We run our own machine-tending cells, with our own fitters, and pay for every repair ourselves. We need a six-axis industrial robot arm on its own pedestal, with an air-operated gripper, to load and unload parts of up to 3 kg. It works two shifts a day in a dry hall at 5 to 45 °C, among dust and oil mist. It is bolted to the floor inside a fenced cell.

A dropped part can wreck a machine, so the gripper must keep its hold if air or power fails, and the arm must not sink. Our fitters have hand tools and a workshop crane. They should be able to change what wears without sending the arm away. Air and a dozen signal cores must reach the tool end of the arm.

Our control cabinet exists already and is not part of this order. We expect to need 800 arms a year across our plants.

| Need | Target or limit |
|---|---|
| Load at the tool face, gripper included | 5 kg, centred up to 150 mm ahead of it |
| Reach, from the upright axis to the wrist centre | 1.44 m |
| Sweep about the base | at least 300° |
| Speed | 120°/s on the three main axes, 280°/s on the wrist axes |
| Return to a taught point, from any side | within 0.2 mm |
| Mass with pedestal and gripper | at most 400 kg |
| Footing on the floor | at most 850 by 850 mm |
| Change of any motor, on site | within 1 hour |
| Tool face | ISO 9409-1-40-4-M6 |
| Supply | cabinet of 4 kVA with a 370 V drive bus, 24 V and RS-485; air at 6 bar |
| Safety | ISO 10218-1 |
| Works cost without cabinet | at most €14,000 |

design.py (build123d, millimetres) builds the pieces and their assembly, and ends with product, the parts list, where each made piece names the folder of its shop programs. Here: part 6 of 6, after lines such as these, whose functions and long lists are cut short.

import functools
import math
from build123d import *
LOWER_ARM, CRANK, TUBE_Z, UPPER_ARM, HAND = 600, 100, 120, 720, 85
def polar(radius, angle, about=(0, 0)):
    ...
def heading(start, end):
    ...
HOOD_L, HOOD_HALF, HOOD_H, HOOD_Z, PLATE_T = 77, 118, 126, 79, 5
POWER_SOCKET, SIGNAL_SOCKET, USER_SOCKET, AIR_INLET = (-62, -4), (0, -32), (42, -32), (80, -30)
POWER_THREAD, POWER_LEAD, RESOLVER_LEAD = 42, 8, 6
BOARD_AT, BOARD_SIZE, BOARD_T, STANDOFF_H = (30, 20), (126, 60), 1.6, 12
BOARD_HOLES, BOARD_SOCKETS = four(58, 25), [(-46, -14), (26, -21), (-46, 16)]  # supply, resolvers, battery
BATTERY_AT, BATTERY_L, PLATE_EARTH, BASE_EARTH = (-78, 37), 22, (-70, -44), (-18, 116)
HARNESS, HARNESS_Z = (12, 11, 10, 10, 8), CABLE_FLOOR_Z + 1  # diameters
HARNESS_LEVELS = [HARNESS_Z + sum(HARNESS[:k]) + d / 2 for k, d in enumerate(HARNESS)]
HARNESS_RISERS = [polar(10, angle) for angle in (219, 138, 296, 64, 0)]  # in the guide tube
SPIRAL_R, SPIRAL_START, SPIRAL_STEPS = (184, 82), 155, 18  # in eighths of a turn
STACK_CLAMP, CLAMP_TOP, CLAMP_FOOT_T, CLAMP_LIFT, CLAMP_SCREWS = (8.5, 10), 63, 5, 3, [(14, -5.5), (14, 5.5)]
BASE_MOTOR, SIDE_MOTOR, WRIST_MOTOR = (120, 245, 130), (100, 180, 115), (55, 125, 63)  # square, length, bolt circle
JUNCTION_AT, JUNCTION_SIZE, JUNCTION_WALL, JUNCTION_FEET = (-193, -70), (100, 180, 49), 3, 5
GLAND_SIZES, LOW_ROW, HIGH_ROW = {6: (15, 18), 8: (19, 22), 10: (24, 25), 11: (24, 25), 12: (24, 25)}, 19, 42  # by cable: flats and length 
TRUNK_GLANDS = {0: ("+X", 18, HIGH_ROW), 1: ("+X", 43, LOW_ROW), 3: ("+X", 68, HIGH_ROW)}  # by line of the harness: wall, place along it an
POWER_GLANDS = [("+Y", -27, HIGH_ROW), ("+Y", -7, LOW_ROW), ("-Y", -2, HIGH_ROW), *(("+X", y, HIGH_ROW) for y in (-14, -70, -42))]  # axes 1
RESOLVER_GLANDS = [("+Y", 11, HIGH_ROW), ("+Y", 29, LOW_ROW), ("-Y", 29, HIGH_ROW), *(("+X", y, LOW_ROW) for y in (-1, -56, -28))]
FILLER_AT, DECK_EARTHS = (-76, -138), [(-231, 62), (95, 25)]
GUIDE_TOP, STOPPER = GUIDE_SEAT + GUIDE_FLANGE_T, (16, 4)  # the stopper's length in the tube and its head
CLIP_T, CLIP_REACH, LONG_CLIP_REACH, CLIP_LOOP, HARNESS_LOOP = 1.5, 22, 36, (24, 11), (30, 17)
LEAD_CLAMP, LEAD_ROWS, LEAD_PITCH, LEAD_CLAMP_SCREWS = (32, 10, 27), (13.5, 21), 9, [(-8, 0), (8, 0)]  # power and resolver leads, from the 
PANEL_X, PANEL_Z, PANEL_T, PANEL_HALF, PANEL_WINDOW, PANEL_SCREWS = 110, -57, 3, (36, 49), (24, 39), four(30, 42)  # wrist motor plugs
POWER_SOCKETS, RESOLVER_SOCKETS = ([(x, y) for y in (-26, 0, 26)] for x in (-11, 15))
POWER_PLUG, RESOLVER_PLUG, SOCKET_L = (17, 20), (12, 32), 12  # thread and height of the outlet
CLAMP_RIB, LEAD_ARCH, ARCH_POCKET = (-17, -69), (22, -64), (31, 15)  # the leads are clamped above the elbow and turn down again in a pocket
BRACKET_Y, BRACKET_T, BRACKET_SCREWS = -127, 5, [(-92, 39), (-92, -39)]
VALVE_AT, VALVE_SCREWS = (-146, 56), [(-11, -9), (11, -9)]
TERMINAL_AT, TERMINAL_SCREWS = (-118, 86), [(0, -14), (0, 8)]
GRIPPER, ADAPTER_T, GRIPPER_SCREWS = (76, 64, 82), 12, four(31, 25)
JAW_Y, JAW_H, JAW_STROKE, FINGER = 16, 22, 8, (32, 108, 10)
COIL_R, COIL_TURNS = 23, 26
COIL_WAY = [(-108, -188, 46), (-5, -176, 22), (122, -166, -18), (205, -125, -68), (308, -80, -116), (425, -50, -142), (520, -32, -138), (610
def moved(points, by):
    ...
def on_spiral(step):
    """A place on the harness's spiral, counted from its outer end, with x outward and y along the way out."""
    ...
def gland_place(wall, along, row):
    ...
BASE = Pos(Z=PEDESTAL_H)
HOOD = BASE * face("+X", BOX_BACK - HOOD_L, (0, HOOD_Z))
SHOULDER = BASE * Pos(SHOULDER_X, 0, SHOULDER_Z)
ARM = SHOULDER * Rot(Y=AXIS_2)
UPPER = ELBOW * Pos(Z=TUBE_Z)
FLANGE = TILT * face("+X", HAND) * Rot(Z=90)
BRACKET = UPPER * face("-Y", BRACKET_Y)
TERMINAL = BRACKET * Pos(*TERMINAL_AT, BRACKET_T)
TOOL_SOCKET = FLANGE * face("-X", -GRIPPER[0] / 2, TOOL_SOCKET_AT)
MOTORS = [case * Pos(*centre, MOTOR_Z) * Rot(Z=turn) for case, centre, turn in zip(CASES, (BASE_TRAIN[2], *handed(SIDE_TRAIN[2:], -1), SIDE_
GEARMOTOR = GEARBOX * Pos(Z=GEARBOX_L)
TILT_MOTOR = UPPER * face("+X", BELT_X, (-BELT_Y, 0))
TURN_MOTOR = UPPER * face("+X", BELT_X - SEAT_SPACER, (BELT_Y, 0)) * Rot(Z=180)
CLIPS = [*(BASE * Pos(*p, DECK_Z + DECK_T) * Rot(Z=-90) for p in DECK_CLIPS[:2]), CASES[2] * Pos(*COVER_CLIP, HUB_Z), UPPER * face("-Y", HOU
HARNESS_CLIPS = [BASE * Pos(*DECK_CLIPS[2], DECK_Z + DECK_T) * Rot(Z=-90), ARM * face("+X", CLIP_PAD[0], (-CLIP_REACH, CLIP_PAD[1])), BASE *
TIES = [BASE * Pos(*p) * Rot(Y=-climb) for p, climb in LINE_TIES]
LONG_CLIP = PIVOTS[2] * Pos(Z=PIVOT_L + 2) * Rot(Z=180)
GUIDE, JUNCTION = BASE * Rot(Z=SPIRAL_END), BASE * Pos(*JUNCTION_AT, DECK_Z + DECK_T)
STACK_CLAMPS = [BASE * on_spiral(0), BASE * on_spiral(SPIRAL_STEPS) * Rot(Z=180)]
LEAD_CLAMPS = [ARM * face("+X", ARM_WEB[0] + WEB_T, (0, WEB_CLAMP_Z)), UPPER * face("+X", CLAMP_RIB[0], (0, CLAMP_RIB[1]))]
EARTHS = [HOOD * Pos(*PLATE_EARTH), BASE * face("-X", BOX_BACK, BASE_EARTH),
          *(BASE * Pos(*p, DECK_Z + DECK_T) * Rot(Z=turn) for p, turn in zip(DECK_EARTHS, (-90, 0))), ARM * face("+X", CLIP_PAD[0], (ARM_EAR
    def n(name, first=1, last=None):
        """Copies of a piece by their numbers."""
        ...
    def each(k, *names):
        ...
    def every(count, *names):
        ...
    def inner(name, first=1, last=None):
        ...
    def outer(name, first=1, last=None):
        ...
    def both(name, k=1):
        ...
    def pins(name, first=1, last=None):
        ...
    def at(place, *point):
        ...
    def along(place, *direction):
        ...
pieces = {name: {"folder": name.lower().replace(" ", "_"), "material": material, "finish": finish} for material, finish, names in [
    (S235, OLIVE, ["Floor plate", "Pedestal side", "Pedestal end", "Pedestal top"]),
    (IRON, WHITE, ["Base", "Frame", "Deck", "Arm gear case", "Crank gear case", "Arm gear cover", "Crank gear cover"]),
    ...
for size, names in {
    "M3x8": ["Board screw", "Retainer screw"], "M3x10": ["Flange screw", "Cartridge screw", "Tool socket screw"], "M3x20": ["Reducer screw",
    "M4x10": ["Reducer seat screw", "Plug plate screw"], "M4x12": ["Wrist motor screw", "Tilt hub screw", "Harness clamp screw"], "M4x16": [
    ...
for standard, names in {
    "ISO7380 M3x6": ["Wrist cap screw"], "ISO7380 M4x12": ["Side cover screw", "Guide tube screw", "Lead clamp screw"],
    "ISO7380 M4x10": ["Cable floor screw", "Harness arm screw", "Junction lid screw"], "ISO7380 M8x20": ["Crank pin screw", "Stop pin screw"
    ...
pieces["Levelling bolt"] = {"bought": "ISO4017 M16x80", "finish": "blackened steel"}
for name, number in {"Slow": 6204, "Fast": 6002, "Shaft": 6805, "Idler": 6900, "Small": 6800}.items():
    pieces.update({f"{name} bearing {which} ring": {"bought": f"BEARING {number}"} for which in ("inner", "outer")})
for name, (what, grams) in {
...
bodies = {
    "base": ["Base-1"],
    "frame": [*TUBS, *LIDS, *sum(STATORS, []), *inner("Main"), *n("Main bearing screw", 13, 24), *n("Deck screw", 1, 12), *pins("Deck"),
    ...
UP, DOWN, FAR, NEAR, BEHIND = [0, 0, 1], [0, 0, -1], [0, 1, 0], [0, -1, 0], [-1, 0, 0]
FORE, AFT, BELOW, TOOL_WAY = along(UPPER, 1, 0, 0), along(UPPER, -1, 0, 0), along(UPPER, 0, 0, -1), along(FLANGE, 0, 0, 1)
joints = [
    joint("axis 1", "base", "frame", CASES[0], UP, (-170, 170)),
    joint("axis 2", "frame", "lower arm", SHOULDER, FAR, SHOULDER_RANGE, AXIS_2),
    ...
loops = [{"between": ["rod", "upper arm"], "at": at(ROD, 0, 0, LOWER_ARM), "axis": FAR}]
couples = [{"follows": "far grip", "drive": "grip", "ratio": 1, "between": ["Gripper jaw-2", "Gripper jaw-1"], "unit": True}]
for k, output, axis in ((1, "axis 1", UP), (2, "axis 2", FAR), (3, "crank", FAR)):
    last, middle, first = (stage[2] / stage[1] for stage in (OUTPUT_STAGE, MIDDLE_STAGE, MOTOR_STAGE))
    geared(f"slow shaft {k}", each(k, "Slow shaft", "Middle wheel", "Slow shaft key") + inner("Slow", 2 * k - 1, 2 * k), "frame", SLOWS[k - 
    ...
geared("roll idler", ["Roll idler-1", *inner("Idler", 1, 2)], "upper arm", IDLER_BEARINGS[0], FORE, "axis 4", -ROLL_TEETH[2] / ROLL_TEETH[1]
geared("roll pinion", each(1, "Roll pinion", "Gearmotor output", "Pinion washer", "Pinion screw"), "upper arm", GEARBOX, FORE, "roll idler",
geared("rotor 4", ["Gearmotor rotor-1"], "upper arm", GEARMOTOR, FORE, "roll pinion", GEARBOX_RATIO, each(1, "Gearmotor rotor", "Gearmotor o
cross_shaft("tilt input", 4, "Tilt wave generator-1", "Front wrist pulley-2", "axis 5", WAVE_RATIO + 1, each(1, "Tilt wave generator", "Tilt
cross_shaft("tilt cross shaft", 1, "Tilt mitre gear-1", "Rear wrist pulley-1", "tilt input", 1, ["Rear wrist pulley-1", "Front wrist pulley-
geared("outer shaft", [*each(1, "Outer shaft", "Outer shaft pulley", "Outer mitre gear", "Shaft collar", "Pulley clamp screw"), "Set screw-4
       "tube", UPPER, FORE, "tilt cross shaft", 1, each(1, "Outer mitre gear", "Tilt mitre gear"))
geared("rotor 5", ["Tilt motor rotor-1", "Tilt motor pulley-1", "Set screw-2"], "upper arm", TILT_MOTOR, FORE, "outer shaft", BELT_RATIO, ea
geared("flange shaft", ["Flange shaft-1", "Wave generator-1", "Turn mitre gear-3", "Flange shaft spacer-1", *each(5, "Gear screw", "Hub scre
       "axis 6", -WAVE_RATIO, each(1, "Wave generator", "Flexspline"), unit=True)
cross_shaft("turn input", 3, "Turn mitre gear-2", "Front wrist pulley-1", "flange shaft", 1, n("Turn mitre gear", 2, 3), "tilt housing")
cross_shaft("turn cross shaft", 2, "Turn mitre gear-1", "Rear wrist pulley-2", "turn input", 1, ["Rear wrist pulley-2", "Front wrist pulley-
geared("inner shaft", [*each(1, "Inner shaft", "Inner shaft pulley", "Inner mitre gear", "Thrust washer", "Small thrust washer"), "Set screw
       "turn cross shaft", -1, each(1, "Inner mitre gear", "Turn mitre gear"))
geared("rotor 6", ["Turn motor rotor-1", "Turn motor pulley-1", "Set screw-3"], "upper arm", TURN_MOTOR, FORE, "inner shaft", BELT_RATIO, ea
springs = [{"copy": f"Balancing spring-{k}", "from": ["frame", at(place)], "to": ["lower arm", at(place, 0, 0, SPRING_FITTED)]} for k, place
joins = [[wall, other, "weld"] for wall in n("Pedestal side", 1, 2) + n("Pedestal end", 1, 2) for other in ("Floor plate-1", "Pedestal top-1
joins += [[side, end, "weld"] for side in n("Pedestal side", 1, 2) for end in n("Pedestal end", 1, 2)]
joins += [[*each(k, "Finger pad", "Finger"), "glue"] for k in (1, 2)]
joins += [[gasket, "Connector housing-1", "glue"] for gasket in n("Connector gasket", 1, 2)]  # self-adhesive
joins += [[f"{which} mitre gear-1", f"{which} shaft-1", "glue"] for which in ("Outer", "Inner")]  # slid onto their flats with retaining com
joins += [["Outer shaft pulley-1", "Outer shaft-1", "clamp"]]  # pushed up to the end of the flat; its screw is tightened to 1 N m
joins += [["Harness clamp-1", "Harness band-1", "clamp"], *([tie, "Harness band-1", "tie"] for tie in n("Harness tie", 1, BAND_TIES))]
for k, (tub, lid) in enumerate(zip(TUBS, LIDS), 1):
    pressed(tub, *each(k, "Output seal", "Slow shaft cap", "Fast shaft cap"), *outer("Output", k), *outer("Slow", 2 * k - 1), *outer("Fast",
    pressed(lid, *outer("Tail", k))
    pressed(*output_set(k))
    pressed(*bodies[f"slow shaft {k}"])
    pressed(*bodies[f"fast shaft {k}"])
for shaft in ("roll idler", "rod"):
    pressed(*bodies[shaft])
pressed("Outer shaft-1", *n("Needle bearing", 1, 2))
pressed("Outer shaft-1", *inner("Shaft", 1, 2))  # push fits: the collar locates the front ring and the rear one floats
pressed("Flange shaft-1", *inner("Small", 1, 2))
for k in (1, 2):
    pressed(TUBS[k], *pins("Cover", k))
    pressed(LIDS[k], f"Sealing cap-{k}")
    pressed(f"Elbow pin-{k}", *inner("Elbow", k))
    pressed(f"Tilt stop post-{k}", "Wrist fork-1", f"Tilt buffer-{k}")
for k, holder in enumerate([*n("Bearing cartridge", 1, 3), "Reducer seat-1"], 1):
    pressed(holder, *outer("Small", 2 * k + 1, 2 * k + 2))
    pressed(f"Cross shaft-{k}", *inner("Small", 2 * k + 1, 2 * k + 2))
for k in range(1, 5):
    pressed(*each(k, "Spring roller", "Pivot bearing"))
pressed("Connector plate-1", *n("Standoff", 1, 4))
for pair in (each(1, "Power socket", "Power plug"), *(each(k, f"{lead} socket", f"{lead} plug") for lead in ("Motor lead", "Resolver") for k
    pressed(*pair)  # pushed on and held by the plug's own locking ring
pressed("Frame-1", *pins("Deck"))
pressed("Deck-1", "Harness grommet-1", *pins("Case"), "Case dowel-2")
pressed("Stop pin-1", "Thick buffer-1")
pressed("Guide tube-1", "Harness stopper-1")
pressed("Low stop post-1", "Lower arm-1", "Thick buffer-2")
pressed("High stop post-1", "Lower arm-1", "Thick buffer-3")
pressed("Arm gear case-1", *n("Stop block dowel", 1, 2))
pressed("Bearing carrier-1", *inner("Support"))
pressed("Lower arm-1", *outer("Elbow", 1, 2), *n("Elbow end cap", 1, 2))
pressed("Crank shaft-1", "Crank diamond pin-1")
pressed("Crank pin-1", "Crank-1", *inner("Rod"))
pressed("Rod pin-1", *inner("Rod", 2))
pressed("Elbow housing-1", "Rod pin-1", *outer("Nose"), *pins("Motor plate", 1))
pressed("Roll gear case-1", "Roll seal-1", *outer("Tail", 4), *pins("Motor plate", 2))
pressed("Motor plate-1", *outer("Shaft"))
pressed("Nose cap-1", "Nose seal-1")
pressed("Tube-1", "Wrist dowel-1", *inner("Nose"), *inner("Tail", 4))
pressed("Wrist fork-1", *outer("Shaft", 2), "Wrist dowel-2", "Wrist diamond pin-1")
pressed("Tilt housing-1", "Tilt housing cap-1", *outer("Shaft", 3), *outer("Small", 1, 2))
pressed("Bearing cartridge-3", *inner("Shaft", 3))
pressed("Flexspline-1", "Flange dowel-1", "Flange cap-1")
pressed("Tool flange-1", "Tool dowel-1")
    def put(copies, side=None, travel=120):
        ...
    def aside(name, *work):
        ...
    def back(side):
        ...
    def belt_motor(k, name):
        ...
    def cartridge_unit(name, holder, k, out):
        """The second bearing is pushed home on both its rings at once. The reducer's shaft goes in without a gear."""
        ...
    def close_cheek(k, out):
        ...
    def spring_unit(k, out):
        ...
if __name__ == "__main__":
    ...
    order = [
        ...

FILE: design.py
        aside("Roll tube", put("Tube-1"), put(inner("Nose"), AFT, 380), put("Wrist dowel-1", FORE)),
        belt_motor(1, "Tilt motor"), belt_motor(2, "Turn motor"),
        aside("Nose", put("Nose cap-1"), put("Nose seal-1", AFT)),
        aside("Drive shafts", put("Outer shaft-1"), put("Needle bearing-1", AFT), put("Needle bearing-2", FORE), put("Shaft collar-1", FORE), put("Bearing retainer-1", FORE), put(both("Shaft", 2), FORE),
              put("Outer mitre gear-1", FORE), put("Set screw-4", NEAR), put("Inner shaft-1", FORE, 800), put("Small thrust washer-1", FORE), put("Inner mitre gear-1", FORE)),
        aside("Flange drive", put("Flange shaft-1"), put("Turn mitre gear-3", back(TOOL_WAY)), put("Gear screw-5", back(TOOL_WAY))),
        aside("Reducer", put(each(1, "Flexspline", "Circular spline", "Wave generator")), put("Flange dowel-1", TOOL_WAY)),
        aside("Pinned flange", put("Tool flange-1"), put("Tool dowel-1", TOOL_WAY)),
        aside("Tilt", put("Tilt housing-1"), put(both("Small", 1), TOOL_WAY), put("@Flange drive", back(TOOL_WAY)), put("Flange shaft spacer-1", TOOL_WAY), put(both("Small", 2), TOOL_WAY),
              put("@Reducer", TOOL_WAY), put(["Hub screw-5", *n("Reducer screw", 1, 6)], TOOL_WAY),
              put("Flange cap-1", TOOL_WAY), put("Tilt housing cap-1", back(TOOL_WAY)),
              put("@Pinned flange", TOOL_WAY), put(n("Flange screw", 1, 4), TOOL_WAY), put(both("Shaft", 3), NEAR),
              put(each(1, "Tilt circular spline", "Tilt flexspline", "Tilt wave generator"), FAR), put(n("Tilt reducer screw", 1, 6), FAR)),
        cartridge_unit("tilt cross shaft", "Bearing cartridge-1", 1, FAR), cartridge_unit("turn cross shaft", "Bearing cartridge-2", 2, NEAR),
        cartridge_unit("turn input", "Bearing cartridge-3", 3, NEAR), cartridge_unit("tilt input", "Reducer seat-1", 4, FAR),
        aside("Wrist", put("Wrist fork-1"), put(["Wrist dowel-2", "Wrist diamond pin-1"], AFT), put(n("Tilt buffer", 1, 2), FORE, 140), put(n("Tilt stop post", 1, 2), FAR),
              put("@Drive shafts", AFT, 90), put(n("Retainer screw", 1, 3), AFT, 760), put("@Tilt", FORE, 140),
              put("@tilt cross shaft", FAR), put("@tilt input", FAR), put(n("Cartridge screw", 1, 3) + every(6, "Reducer seat screw", "Tilt hub screw"), FAR),
              put("Gear screw-4", NEAR), put("@turn cross shaft", NEAR), put("@turn input", NEAR), put(n("Cartridge screw", 4, 9), NEAR), *close_cheek(1, NEAR), *close_cheek(2, FAR)),
        aside("Upper arm", put("Elbow housing-1"), put(outer("Nose"), FORE), put(pins("Motor plate", 1), AFT), put("@Roll tube", FORE, 380), put("@Roll gearbox", AFT, 280),
              put("Roll shim-1", AFT), put("Roll wheel-1", AFT), put(n("Roll wheel screw", 1, 8), AFT), put("@Idler", AFT),
              put("@Back plate", AFT), put(n("Motor plate screw", 1, 4), AFT), put("@Nose", FORE, 300), put(n("Nose cap screw", 1, 6), FORE, 300),
              put("Wrist adapter-1", FORE), put(n("Adapter screw", 1, 6), FORE), put("@Wrist", FORE, 760),
              *({"put": n("Wrist screw", k, k + 1), "path": [[80 * v for v in AFT], [0, 0, z]]} for k, z in ((1, 120), (3, -120))),
              put("Outer shaft pulley-1", AFT), put("Pulley clamp screw-1", FAR, 140), put("Thrust washer-1", AFT), put("Inner shaft pulley-1", AFT), put("Set screw-1", FAR, 140),
              put("@Tilt motor", AFT, 200), put(n("Seat spacer", 1, 4), AFT), put("@Turn motor", AFT, 200), put(every(4, "Seat screw", "Long seat screw"), AFT),
              {"put": ["Toothed belt-1"], "in_place": "wound"}, {"put": ["Toothed belt-2"], "in_place": "wound"},  # belts are slipped on slack
              put("Belt cover-1", AFT), put(n("Belt cover screw", 1, 4), AFT),
              # The flying leads are drawn out through the window, and their sockets are fitted to the plate outside.
              aside("Plug panel", put("Plug plate-1"), put(every(3, "Motor lead socket", "Resolver socket"), back(BELOW)), put(every(3, "Motor lead socket nut", "Resolver socket nut"), BELOW)),
              put("@Plug panel", BELOW), put(n("Plug plate screw", 1, 4), BELOW), put("Cable clip-4", NEAR), put("Clip screw-4", NEAR)),

        put("Elbow Nilos ring-1", NEAR), put("Elbow Nilos ring-2", FAR), put("@Upper arm", along(ARM, 0, 0, 1), 200),
        put("Elbow shim-1", NEAR), put("Elbow pin-1", NEAR), put(n("Elbow pin screw", 1, 4), NEAR), put("Elbow shim-2", FAR), put("Elbow pin-2", FAR), put(n("Elbow pin screw", 5, 8), FAR),
        # An anvil in the fork backs each cone while its pin goes in; the caps then close the bores from inside.
        *({"put": [f"Elbow end cap-{k}"], "path": [[16 * v for v in inward], [160 * v for v in along(ARM, 1, 0, -0.5)]]} for k, inward in ((1, FAR), (2, NEAR))),
        put("Rod pin-1", NEAR, 180), put("Rod pin sleeve-1", FAR), put("Rod pin washer-1", FAR), put("Rod pin screw-1", FAR),
        *spring_unit(1, NEAR), *spring_unit(2, FAR),
        {"put": ["Lead clamp-2"], "path": [[20 * v for v in FORE], [120 * v for v in along(UPPER, 1, 0, -1)]]}, put(n("Lead clamp screw", 1, 2), AFT, 200),
        put(n("Motor lead plug", 1, 3), BELOW, 30), put(n("Resolver plug", 1, 3), BELOW, 30), put("Hose bracket-1", NEAR), put(n("Bracket lock washer", 1, 2), NEAR), put(n("Bracket screw", 1, 2), NEAR), put("Air valve-1", NEAR), put(n("Valve screw", 1, 2), NEAR),
        put("Terminal box-1", NEAR), put(n("Terminal box screw", 1, 2), NEAR),
        put("Junction box lid-1", UP), put(n("Junction lid screw", 1, 4), UP), put("Dipstick-1", UP), {"put": n("Line tie", 1, 2), "in_place": "tied"},
        aside("Connector panel", put("Connector plate-1"), put(n("Standoff", 1, 4), BEHIND), put(["Power socket-1", "Air inlet-1", "Backup battery-1", *n("Signal socket", 1, 2)], BEHIND),
              put(["Power socket nut-1", *n("Socket nut", 1, 4)], back(BEHIND)), put(each(1, "Measurement board", "Earth lug"), back(BEHIND)),
              put(n("Board screw", 1, 4) + n("Earth screw"), back(BEHIND))),
        aside("Hood", put("Connector housing-1"), put("Connector gasket-1", BEHIND), put("Connector gasket-2", back(BEHIND))),
        put("Earth lug-2", BEHIND), put("Earth screw-2", BEHIND),
        put("@Hood", BEHIND), put("@Connector panel", BEHIND), put(n("Connector plate screw", 1, 4), BEHIND, 200), put("Power plug-1", BEHIND),
        put("Tool adapter-1", TOOL_WAY), put(n("Tool screw", 1, 4), TOOL_WAY),
        put(["Gripper body-1", *n("Gripper jaw", 1, 2)], TOOL_WAY), put(n("Gripper screw", 1, 4), TOOL_WAY, 140),
        put("Tool socket-1", along(FLANGE, -1, 0, 0), 60), put(n("Tool socket screw", 1, 2), along(FLANGE, -1, 0, 0), 60),
        aside("Near finger", put("Finger-1"), put("Finger pad-1", FAR)), aside("Far finger", put("Finger-2"), put("Finger pad-2", NEAR)),
        put("@Near finger", NEAR), put(n("Finger screw", 1, 2), NEAR), put("@Far finger", FAR), put(n("Finger screw", 3, 4), FAR),
    ]

    # ------------------------------------------------------------ cables and hoses
    def run(body, place, *points):
        """Points (x, y, z) of a way; three more numbers fix its direction there."""
        return [(body, Vector(at(place, *p[:3])), along(place, *p[3:]) if p[3:] else None) for p in points]

    def cable(d, finish, *runs):
        points, through = sum(runs, []), []
        for k, (body, point, course) in enumerate(points):
            course = course or ((points[k + 1][1] - point).normalized() + (point - points[k - 1][1]).normalized()).normalized()
            through.append([body, [round(v, 2) for v in point], [round(v, 3) for v in course]])
        return {"d": d, "finish": finish, "through": through}

    def through_base(line, start, *loop):
        """From the connector panel by a service loop to the standing clamp, round the spiral to the clamp that turns, and up the guide tube."""
        level, bend, half = HARNESS_LEVELS[line], 3 * HARNESS[line], STACK_CLAMP[1]
        lifted, riser = level + CLAMP_LIFT, HARNESS_RISERS[line]
        u, v = (2, 0) if level == max(HARNESS_LEVELS) else riser  # the top line starts its bend inside the tube
        centre = (math.sqrt((SPIRAL_R[1] - bend) ** 2 - (v + bend) ** 2), v + bend)
        inward = [(*polar(bend, a, centre), lifted, *polar(1, a - 90), 0) for a in (heading((0, 0), centre), -20, -90)]
        if centre[0] > u + bend + 1:
            inward.append((u + bend, v, lifted, -1, 0, 0))
        return [*run("base", HOOD, (*start, 0, 0, 1)), *run("base", BASE, *loop), *run("base", STACK_CLAMPS[0], (0, half, lifted, 0, -1, 0), (0, -half, lifted, -0.1, -1, 0)),
                *(point for k in range(1, SPIRAL_STEPS) for point in run("base", BASE * on_spiral(k), (0, 0, level, 0, -1, 0))), *run("frame", STACK_CLAMPS[1], (-0.3, 0, lifted, 0, 1, 0)),
                *run("frame", BASE, *inward, (u, v, lifted + bend, 0, 0, 1), *((*riser, GUIDE_TOP + z, 0, 0, 1) for z in (-STOPPER[0], STOPPER[1])))]

    def gland(d, place, toward=1):
        return run("frame", JUNCTION * gland_place(*place), (0, 0, GLAND_SIZES[d][1], 0, 0, toward))

    def trunk(line, finish, start, loop, *points):
        return cable(HARNESS[line], finish, through_base(line, start, *loop), run("frame", BASE, *points), gland(HARNESS[line], TRUNK_GLANDS[line], -1))

    def clipped(body, clip, offset, toward=1, reach=CLIP_REACH, rise=7):
        return run(body, clip, *((reach + offset, s * toward, rise, 0, toward, 0) for s in (-10, 10)))

    def lead(axis, signal, *runs):
        """From the junction box: a motor's power lead (signal 0) or its resolver lead (1)."""
        d = (POWER_LEAD, RESOLVER_LEAD)[signal]
        return cable(d, (SHEATH, GREY)[signal], gland(d, (POWER_GLANDS, RESOLVER_GLANDS)[signal][axis - 1]), *runs)

    def main_lead(axis, signal, *points):
        square, length, _ = SIDE_MOTOR if axis > 1 else BASE_MOTOR
        plug = (square / 2 + 12, 24, 0.91 * length - 10) if signal else (square / 2 + 12, 0, 0.73 * length - 14)
        return lead(axis, signal, run("frame", BASE, *points), run("frame", MOTORS[axis - 1], (*plug, 0, 0, 1)))

    def wrist_lead(axis, side, signal, *points):
        """Under the shoulder and beside the crank, round the front and up inside the lower arm. Across the elbow 187 mm bend between two clamps, to a radius of 59 at the least (resolver leads 50)."""
        y, up, out, row = LEAD_PITCH * side, 8 - 8 * signal, 8 * signal, LEAD_ROWS[signal]
        (x, across), (thread_d, outlet) = (RESOLVER_SOCKETS if signal else POWER_SOCKETS)[side + 1], (POWER_PLUG, RESOLVER_PLUG)[signal]
        held = [run(body, clamp, *((y, s * LEAD_CLAMP[1] / 2, row, 0, 1, 0) for s in (-1, 1))) for body, clamp in zip(("lower arm", "upper arm"), LEAD_CLAMPS)]
        radius, end = LEAD_ARCH[0] - CLAMP_RIB[0] - row, 0 if signal else 10
        (u, v), (du, dv) = polar(radius, end, LEAD_ARCH), polar(1, end - 90)
        arch = [(LEAD_ARCH[0], y, LEAD_ARCH[1] + radius, 1, 0, 0), (u, y + side, v, du, 0.2 * side * (not signal), dv)]
        return lead(axis, signal, run("frame", BASE, *points, (-10, y - 40, 227 + up, 1, 0, 0), (40, y - 40, 225 + up)), clipped("frame", HARNESS_CLIPS[0], -y, rise=5.5 + up),
                    run("frame", BASE, (144 - 0.6 * up, y - 44, 237 + 0.8 * up, 1, -0.15, 0.9)), clipped("frame", HARNESS_CLIPS[2], y, -1, rise=5.5 + up),
                    run("lower arm", SHOULDER, (120 + 0.9 * out, y - 47, -79 - 0.5 * out), (130 + out, y - 26, 20 + 0.3 * out), (78 + 0.7 * out, y - 5, 98 + 0.7 * out)),
                    clipped("lower arm", HARNESS_CLIPS[1], y, rise=6 + out), run("lower arm", ARM, (75 + out, y, 215), (38 + out, y, 275 + out / 2), (14 + out, y, 370)),
                    held[0], run("lower arm", ARM, (row - 15, y, LOWER_ARM - 70, -0.1, 0, 1)), held[1],
                    run("upper arm", UPPER, *arch, (PANEL_X + x - thread_d - 3, across, PANEL_Z - PANEL_T - outlet, 1, 0, 0)))

    def flying_lead(motor, side, signal, *points):
        x, y = (RESOLVER_SOCKETS if signal else POWER_SOCKETS)[side + 1]
        return cable((POWER_LEAD, RESOLVER_LEAD)[signal], (SHEATH, GREY)[signal], run("upper arm", UPPER, (PANEL_X + x, y, PANEL_Z + SOCKET_L, 0, 0.5 * (side == 0), 1), *points),
                     run("upper arm", motor, (16, 10 * signal - 5, WRIST_MOTOR[1] + 6.5, -1, 0, 0)))

    def lug(k, body, toward=-1):
        return run(body, EARTHS[k], (16, 0, 2.8, toward, 0, 0))

    def user_line(line, finish, side, start, loop, *points):
        """Outside the robot, from the turning frame to the valve (air) or the terminal box (user cable)."""
        s = 5 * side
        return cable(HARNESS[line], finish, through_base(line, start, *loop), run("frame", BASE, *points),
                     clipped("frame", CLIPS[0], -s), clipped("frame", CLIPS[1], -s), run("frame", BASE, (-35, -210 + s, 203 - s)),
                     *(run("frame", tie, (0, 0, -s, 1, 0, 0)) for tie in TIES), run("frame", BASE, (118 + s, -208, 286 - s)),
                     clipped("frame", CLIPS[2], s), run("frame", SHOULDER, (-30 + s, -208, 34), (-80 + s, -198, 95 + 0.6 * s)), run("lower arm", ARM, (-24 + s, -125, 195), (-38 + s, -92, 300)),
                     clipped("lower arm", LONG_CLIP, -s, -1, LONG_CLIP_REACH), run("upper arm", UPPER, (2 + s, -86, -190), (40 + s, -90, -135 - s), (92 + s, -102, -118 - s), (118 + 1.2 * s, -120, -76)),
                     clipped("upper arm", CLIPS[3], -s, -1), run("upper arm", UPPER, (0, -133, -41 + s), (-50 + s, -138, -15 + s), (-78 + s, -146, 32 + s),
                                                                 (TERMINAL_AT[0] + 28, BRACKET_Y - 16, TERMINAL_AT[1] - 20, 0, 0, 1) if side > 0 else (VALVE_AT[0] + 17, BRACKET_Y - 16, VALVE_AT[1] + s, -1, 0, 0)))

    def coil(ahead):
        """Hangs from the elbow to the gripper and stretches as the wrist moves. The cable lies half a turn ahead of the hose."""
        middle, points = Spline(*COIL_WAY), []
        for k in range(4 * COIL_TURNS):
            t = k / (4 * COIL_TURNS)
            turn = Plane(middle @ t, (middle % t).cross(Vector(0, 1, 0)), middle % t).location * Rot(Z=90 * k + ahead)
            points += run("upper arm", UPPER * turn, (COIL_R, 0, 0, 0, 2 * math.pi * COIL_R, middle.length / COIL_TURNS))
        return points

    def coiled_cable():
        return cable(7, SHEATH, run("upper arm", TERMINAL, (18, 2, 21, 0, 0, 1)), coil(180)[3:-2], run("flange", TOOL_SOCKET, (0, -15, 23, 0, 0, -1)))

    def coiled_hose():
        return cable(7, BLUE, run("upper arm", BRACKET, (*VALVE_AT, BRACKET_T + 21, 0, 0, 1)), coil(0)[1:], run("flange", FLANGE, (-GRIPPER[0] / 2 - 12, 0, ADAPTER_T + 30, 1, 0, 0)))

    SHEATH, GREY, BLUE, EARTH = "black rubber", "dark grey plastic", "#2f8fe0 plastic", "#7fa82e plastic"
    BOARD_PLUGS = [(*p, STANDOFF_H - PLATE_T + BOARD_T) for p in moved(BOARD_SOCKETS, BOARD_AT)]

    cables = [
        trunk(0, SHEATH, (POWER_SOCKET[0] - 6, POWER_SOCKET[1], 7), [(-318, -63, 77), (-265, -58, 93), (-231, -83, 89), (-221, -111, 53), (-233, -100, 16), (-253, -35, 8)], (-23, -21, 258), (-78, -50, 257)),
        trunk(1, GREY, BOARD_PLUGS[1], [(-311, 37, 74), (-299, -47, 45), (-273, -60, 33), (-236, -41, 25), (-192, 28, 24)], (-30, -4, 256), (-104, -26, 227)),
        trunk(3, SHEATH, (POWER_SOCKET[0] + 7, POWER_SOCKET[1], 7), [(-326, -52, 77), (-276, -32, 90), (-247, -44, 92), (-217, -94, 61), (-224, -81, 13), (-230, 8, 30)], (-23, 10, 259), (-98, -1, 249)),
        cable(4, GREY, run("base", HOOD, (*SIGNAL_SOCKET, 7, 0, 0, 1), (-8, -14, 28), (*BOARD_PLUGS[0], 0, 0, -1))),  # board lead
        cable(3, "#c8403c plastic", run("base", HOOD, (*BATTERY_AT, BATTERY_L, 0, 0, 1), (-41, 36, 33), (*BOARD_PLUGS[2], 0, 0, -1))),  # two-core battery lead
        main_lead(1, 0, (-205, 67, 257), (-141, 55, 293), (-89, 84, 331)),
        main_lead(1, 1, (-158, 66, 262), (-101, 69, 303), (-77, 120, 348), (-75, 151, 388)),
        main_lead(2, 0, (-185, 65, 225), (-109, 53, 229), (-80, 86, 248), (-68, 211, 293)),
        main_lead(2, 1, (-154, 59, 231), (-101, 73, 254), (-82, 99, 267), (-73, 219, 310)),
        main_lead(3, 0, (-130, -235, 254), (-108, -249, 256), (-82, -264, 258)),
        main_lead(3, 1, (-101, -232, 252), (-76, -249, 254), (9, -310, 261)),
        wrist_lead(4, 1, 0, (-94, -76, 247), (-51, -41, 243)),
        wrist_lead(4, 1, 1, (-95, -62, 223), (-54, -41, 221)),
        wrist_lead(5, -1, 0, (-89, -121, 251), (-59, -65, 253), (-30, -51, 239)),
        wrist_lead(5, -1, 1, (-99, -110, 225), (-73, -58, 226), (-31, -50, 227)),
        wrist_lead(6, 0, 0, (-97, -101, 245), (-75, -59, 236), (-48, -44, 234)),
        wrist_lead(6, 0, 1, (-101, -85, 226), (-81, -57, 228), (-63, -46, 227)),
        flying_lead(GEARMOTOR, 1, 0, (100, 29, -30), (111, 45, 31)),
        flying_lead(GEARMOTOR, 1, 1, (124, 29, -24), (123, 43, 37)),
        flying_lead(TILT_MOTOR, -1, 0, (82, -33, -20), (52, -41, -7), (30, -43, -5, -1, 0, 0)),
        flying_lead(TILT_MOTOR, -1, 1, (83, -33, -11), (54, -38, 1), (28, -43, 5, -1, -0.2, 0)),
        flying_lead(TURN_MOTOR, 0, 0, (73, 27, -21), (36, 39, 2), (16, 43, 5, -1, 0, 0)),
        flying_lead(TURN_MOTOR, 0, 1, (88, 28, -24), (69, 37, -17), (52, 41, -12), (14, 43, -5, -1, 0.2, 0)),
        cable(3.5, EARTH, run("base", HOOD, (POWER_SOCKET[0] + 9, POWER_SOCKET[1] - 12, 7, 0, 0, 1), (-42, -23, 24), (-35, -39, 15)), lug(0, "base")),
        cable(3.5, EARTH, run("base", HOOD, (POWER_SOCKET[0] + 4, POWER_SOCKET[1] + 14, 7, 0, 0, 1), (2, 22, 27), (27, 27, 31), (73, 40, 53), (18, 38, 73)), lug(1, "base")),
        cable(3.5, EARTH, run("frame", JUNCTION, (DECK_EARTHS[0][0] - JUNCTION_AT[0], JUNCTION_SIZE[1] / 2, 11, 0, 1, 0)), lug(2, "frame")),
        cable(3.5, EARTH, lug(3, "frame", 1), run("frame", BASE, (156, 25, 242)), run("lower arm", SHOULDER, (88, 25, -112), (130, 24, -40), (116, 23, 28), (66, 23, 88)), lug(4, "lower arm")),
        user_line(2, SHEATH, 1, (*USER_SOCKET, 7), [(-304, 15, 47), (-284, -50, 47), (-255, -67, 46), (-222, -54, 41), (-200, -5, 33)],
                  (-17, -32, 264), (-90, -81, 272), (-158, -126, 277), (-222, -180, 254)),
        user_line(4, BLUE, -1, (*AIR_INLET, 7), [(-302, 45, 55), (-286, -32, 57), (-253, -46, 56), (-221, -32, 54), (-196, 7, 53)],
                  (-31, -16, 268), (-93, -70, 282), (-163, -140, 283), (-216, -196, 247)),
        coiled_hose(),
        coiled_cable(),
        cable(4, SHEATH, run("upper arm", TERMINAL, (-8, -8, 10, -1, 0, 0), (-25, -8, 10, -1, 0, 0))),  # valve lead
    ]

    product = {
        "name": "Six-axis industrial robot arm on a pedestal",
        "yearly": 800,
        "pieces": pieces, "bodies": bodies, "joins": joins, "joints": joints, "loops": loops, "couples": couples, "springs": springs, "order": order,

        # Buffers stand just past the ranges of axes 1, 2, 3 and 5. Only the coiled hose and cable pass axes 4 and 6, and the controller alone limits them.
        "stops": [{"joint": name, "at": end * JAW_STROKE / 2, "between": [f"Gripper jaw-{k}", "Gripper body-1"]} for k, name in ((1, "grip"), (2, "far grip")) for end in (-1, 1)],
        "drives": [
            {"joint": "axis 1", "by": ["Base motor stator-1", ROTORS[0]], "rated": 280, "peak": 500, "speed": 120, "brake": True},
            {"joint": "axis 2", "by": ["Shoulder motor stator-1", ROTORS[1]], "rated": 400, "peak": 750, "speed": 120, "brake": True},
            {"joint": "axis 3", "by": ["Shoulder motor stator-2", ROTORS[2]], "rated": 300, "peak": 400, "speed": 120, "brake": True, "with": "axis 2"},
            {"joint": "axis 4", "by": each(1, "Gearmotor stator", "Gearmotor rotor"), "rated": 25, "peak": 35, "speed": 280, "brake": True},
            {"joint": "axis 5", "by": each(1, "Tilt motor stator", "Tilt motor rotor"), "rated": 18, "peak": 28, "speed": 280, "brake": True, "with": "axis 4"},
            {"joint": "axis 6", "by": each(1, "Turn motor stator", "Turn motor rotor"), "rated": 5, "peak": 12, "speed": 280, "brake": True, "with": "axis 5"},  # and with axis 4
            {"joint": "grip", "by": each(1, "Gripper body", "Gripper jaw"), "rated": 380, "peak": 480, "speed": 40},
        ],
        "tools": [{"on": "Tool flange-1", "at": at(FLANGE), "payload_kg": 5}],
        # Rails, all from the cabinet, which holds their fuses, the six drives, the brake release and the two-channel stop chain that opens their contactors and drops the brakes:
        #   motors: three phases each from a 370 V bus, 8 A peak on axes 1 to 3 and 4 A on 4 to 6; brakes: 24 V, 3 A. Power socket, two power trunks (motors 1 to 3 and 4 to 6), junction box.
        #   earth: from the power socket to connector plate and base, through the trunks to junction box and deck, on to the lower arm, and in each motor's cable.
        #   measurement: 24 V, 0.3 A and RS-485. First signal socket, board lead, J1 of the board. Without it the 3.6 V battery on J3 pulses the resolvers and the turns are counted on.
        #   user: fourteen cores for 24 V, 1 A. Second signal socket, user cable, terminal box. Two switch the air valve, and twelve go on through the coiled cable to the tool socket.
        # From the junction box each motor has a power lead (phases, earth, brake, thermal sensor) and a screened resolver lead, each with its own plug;
        # the resolver trunk takes all six resolvers to J2 of the board. The wrist motors' leads part at the plug plate under the elbow housing.
        # Axis 1 bends its harness and does not twist it: one clamp stands in the base, the other turns with the guide tube, and the 1.9 m spiral between them
        # winds from 1.78 to 2.72 turns, where the drum has room for 1.7 to 2.9. Behind the standing clamp every line has a loop that lets the wired panel stand 120 mm off.
        # Stopper, guide tube, main bearing seals and two gaskets close the base's room, and the board is varnished.
        # Air at 6 bar: inlet, blue hose, valve, coiled hose, gripper. The gripper's spring closes the jaws with 380 to 480 N and keeps the work if power or air fails; 750 N of air opens them.
        "cables": cables,
        "show": [
            {"move": {"axis 1": -50, "axis 2": 62, "axis 3": -20, "axis 5": -42, "grip": 4}, "seconds": 1.3},
            {"move": {"grip": -4}, "seconds": 0.4},
            {"move": {"axis 1": 0, "axis 2": 15, "axis 3": -10, "axis 5": -5, "axis 6": 90}, "seconds": 1.2},
            {"move": {"axis 1": 70, "axis 2": 55, "axis 3": -43, "axis 4": 90, "axis 5": -135, "axis 6": 180}, "seconds": 1.5},
            {"move": {"grip": 4}, "seconds": 0.4},
            {"move": {"axis 1": 0, "axis 2": 0, "axis 3": 0, "axis 4": 0, "axis 5": 0, "axis 6": 0, "grip": 0}, "seconds": 1.5},
        ],
        "stands": False, "mounted": ["Floor plate-1"],  # on four M16 anchors, inside a fenced cell
        "spec": {"grams": 225000 + 122000, "watts": 4000},
    }
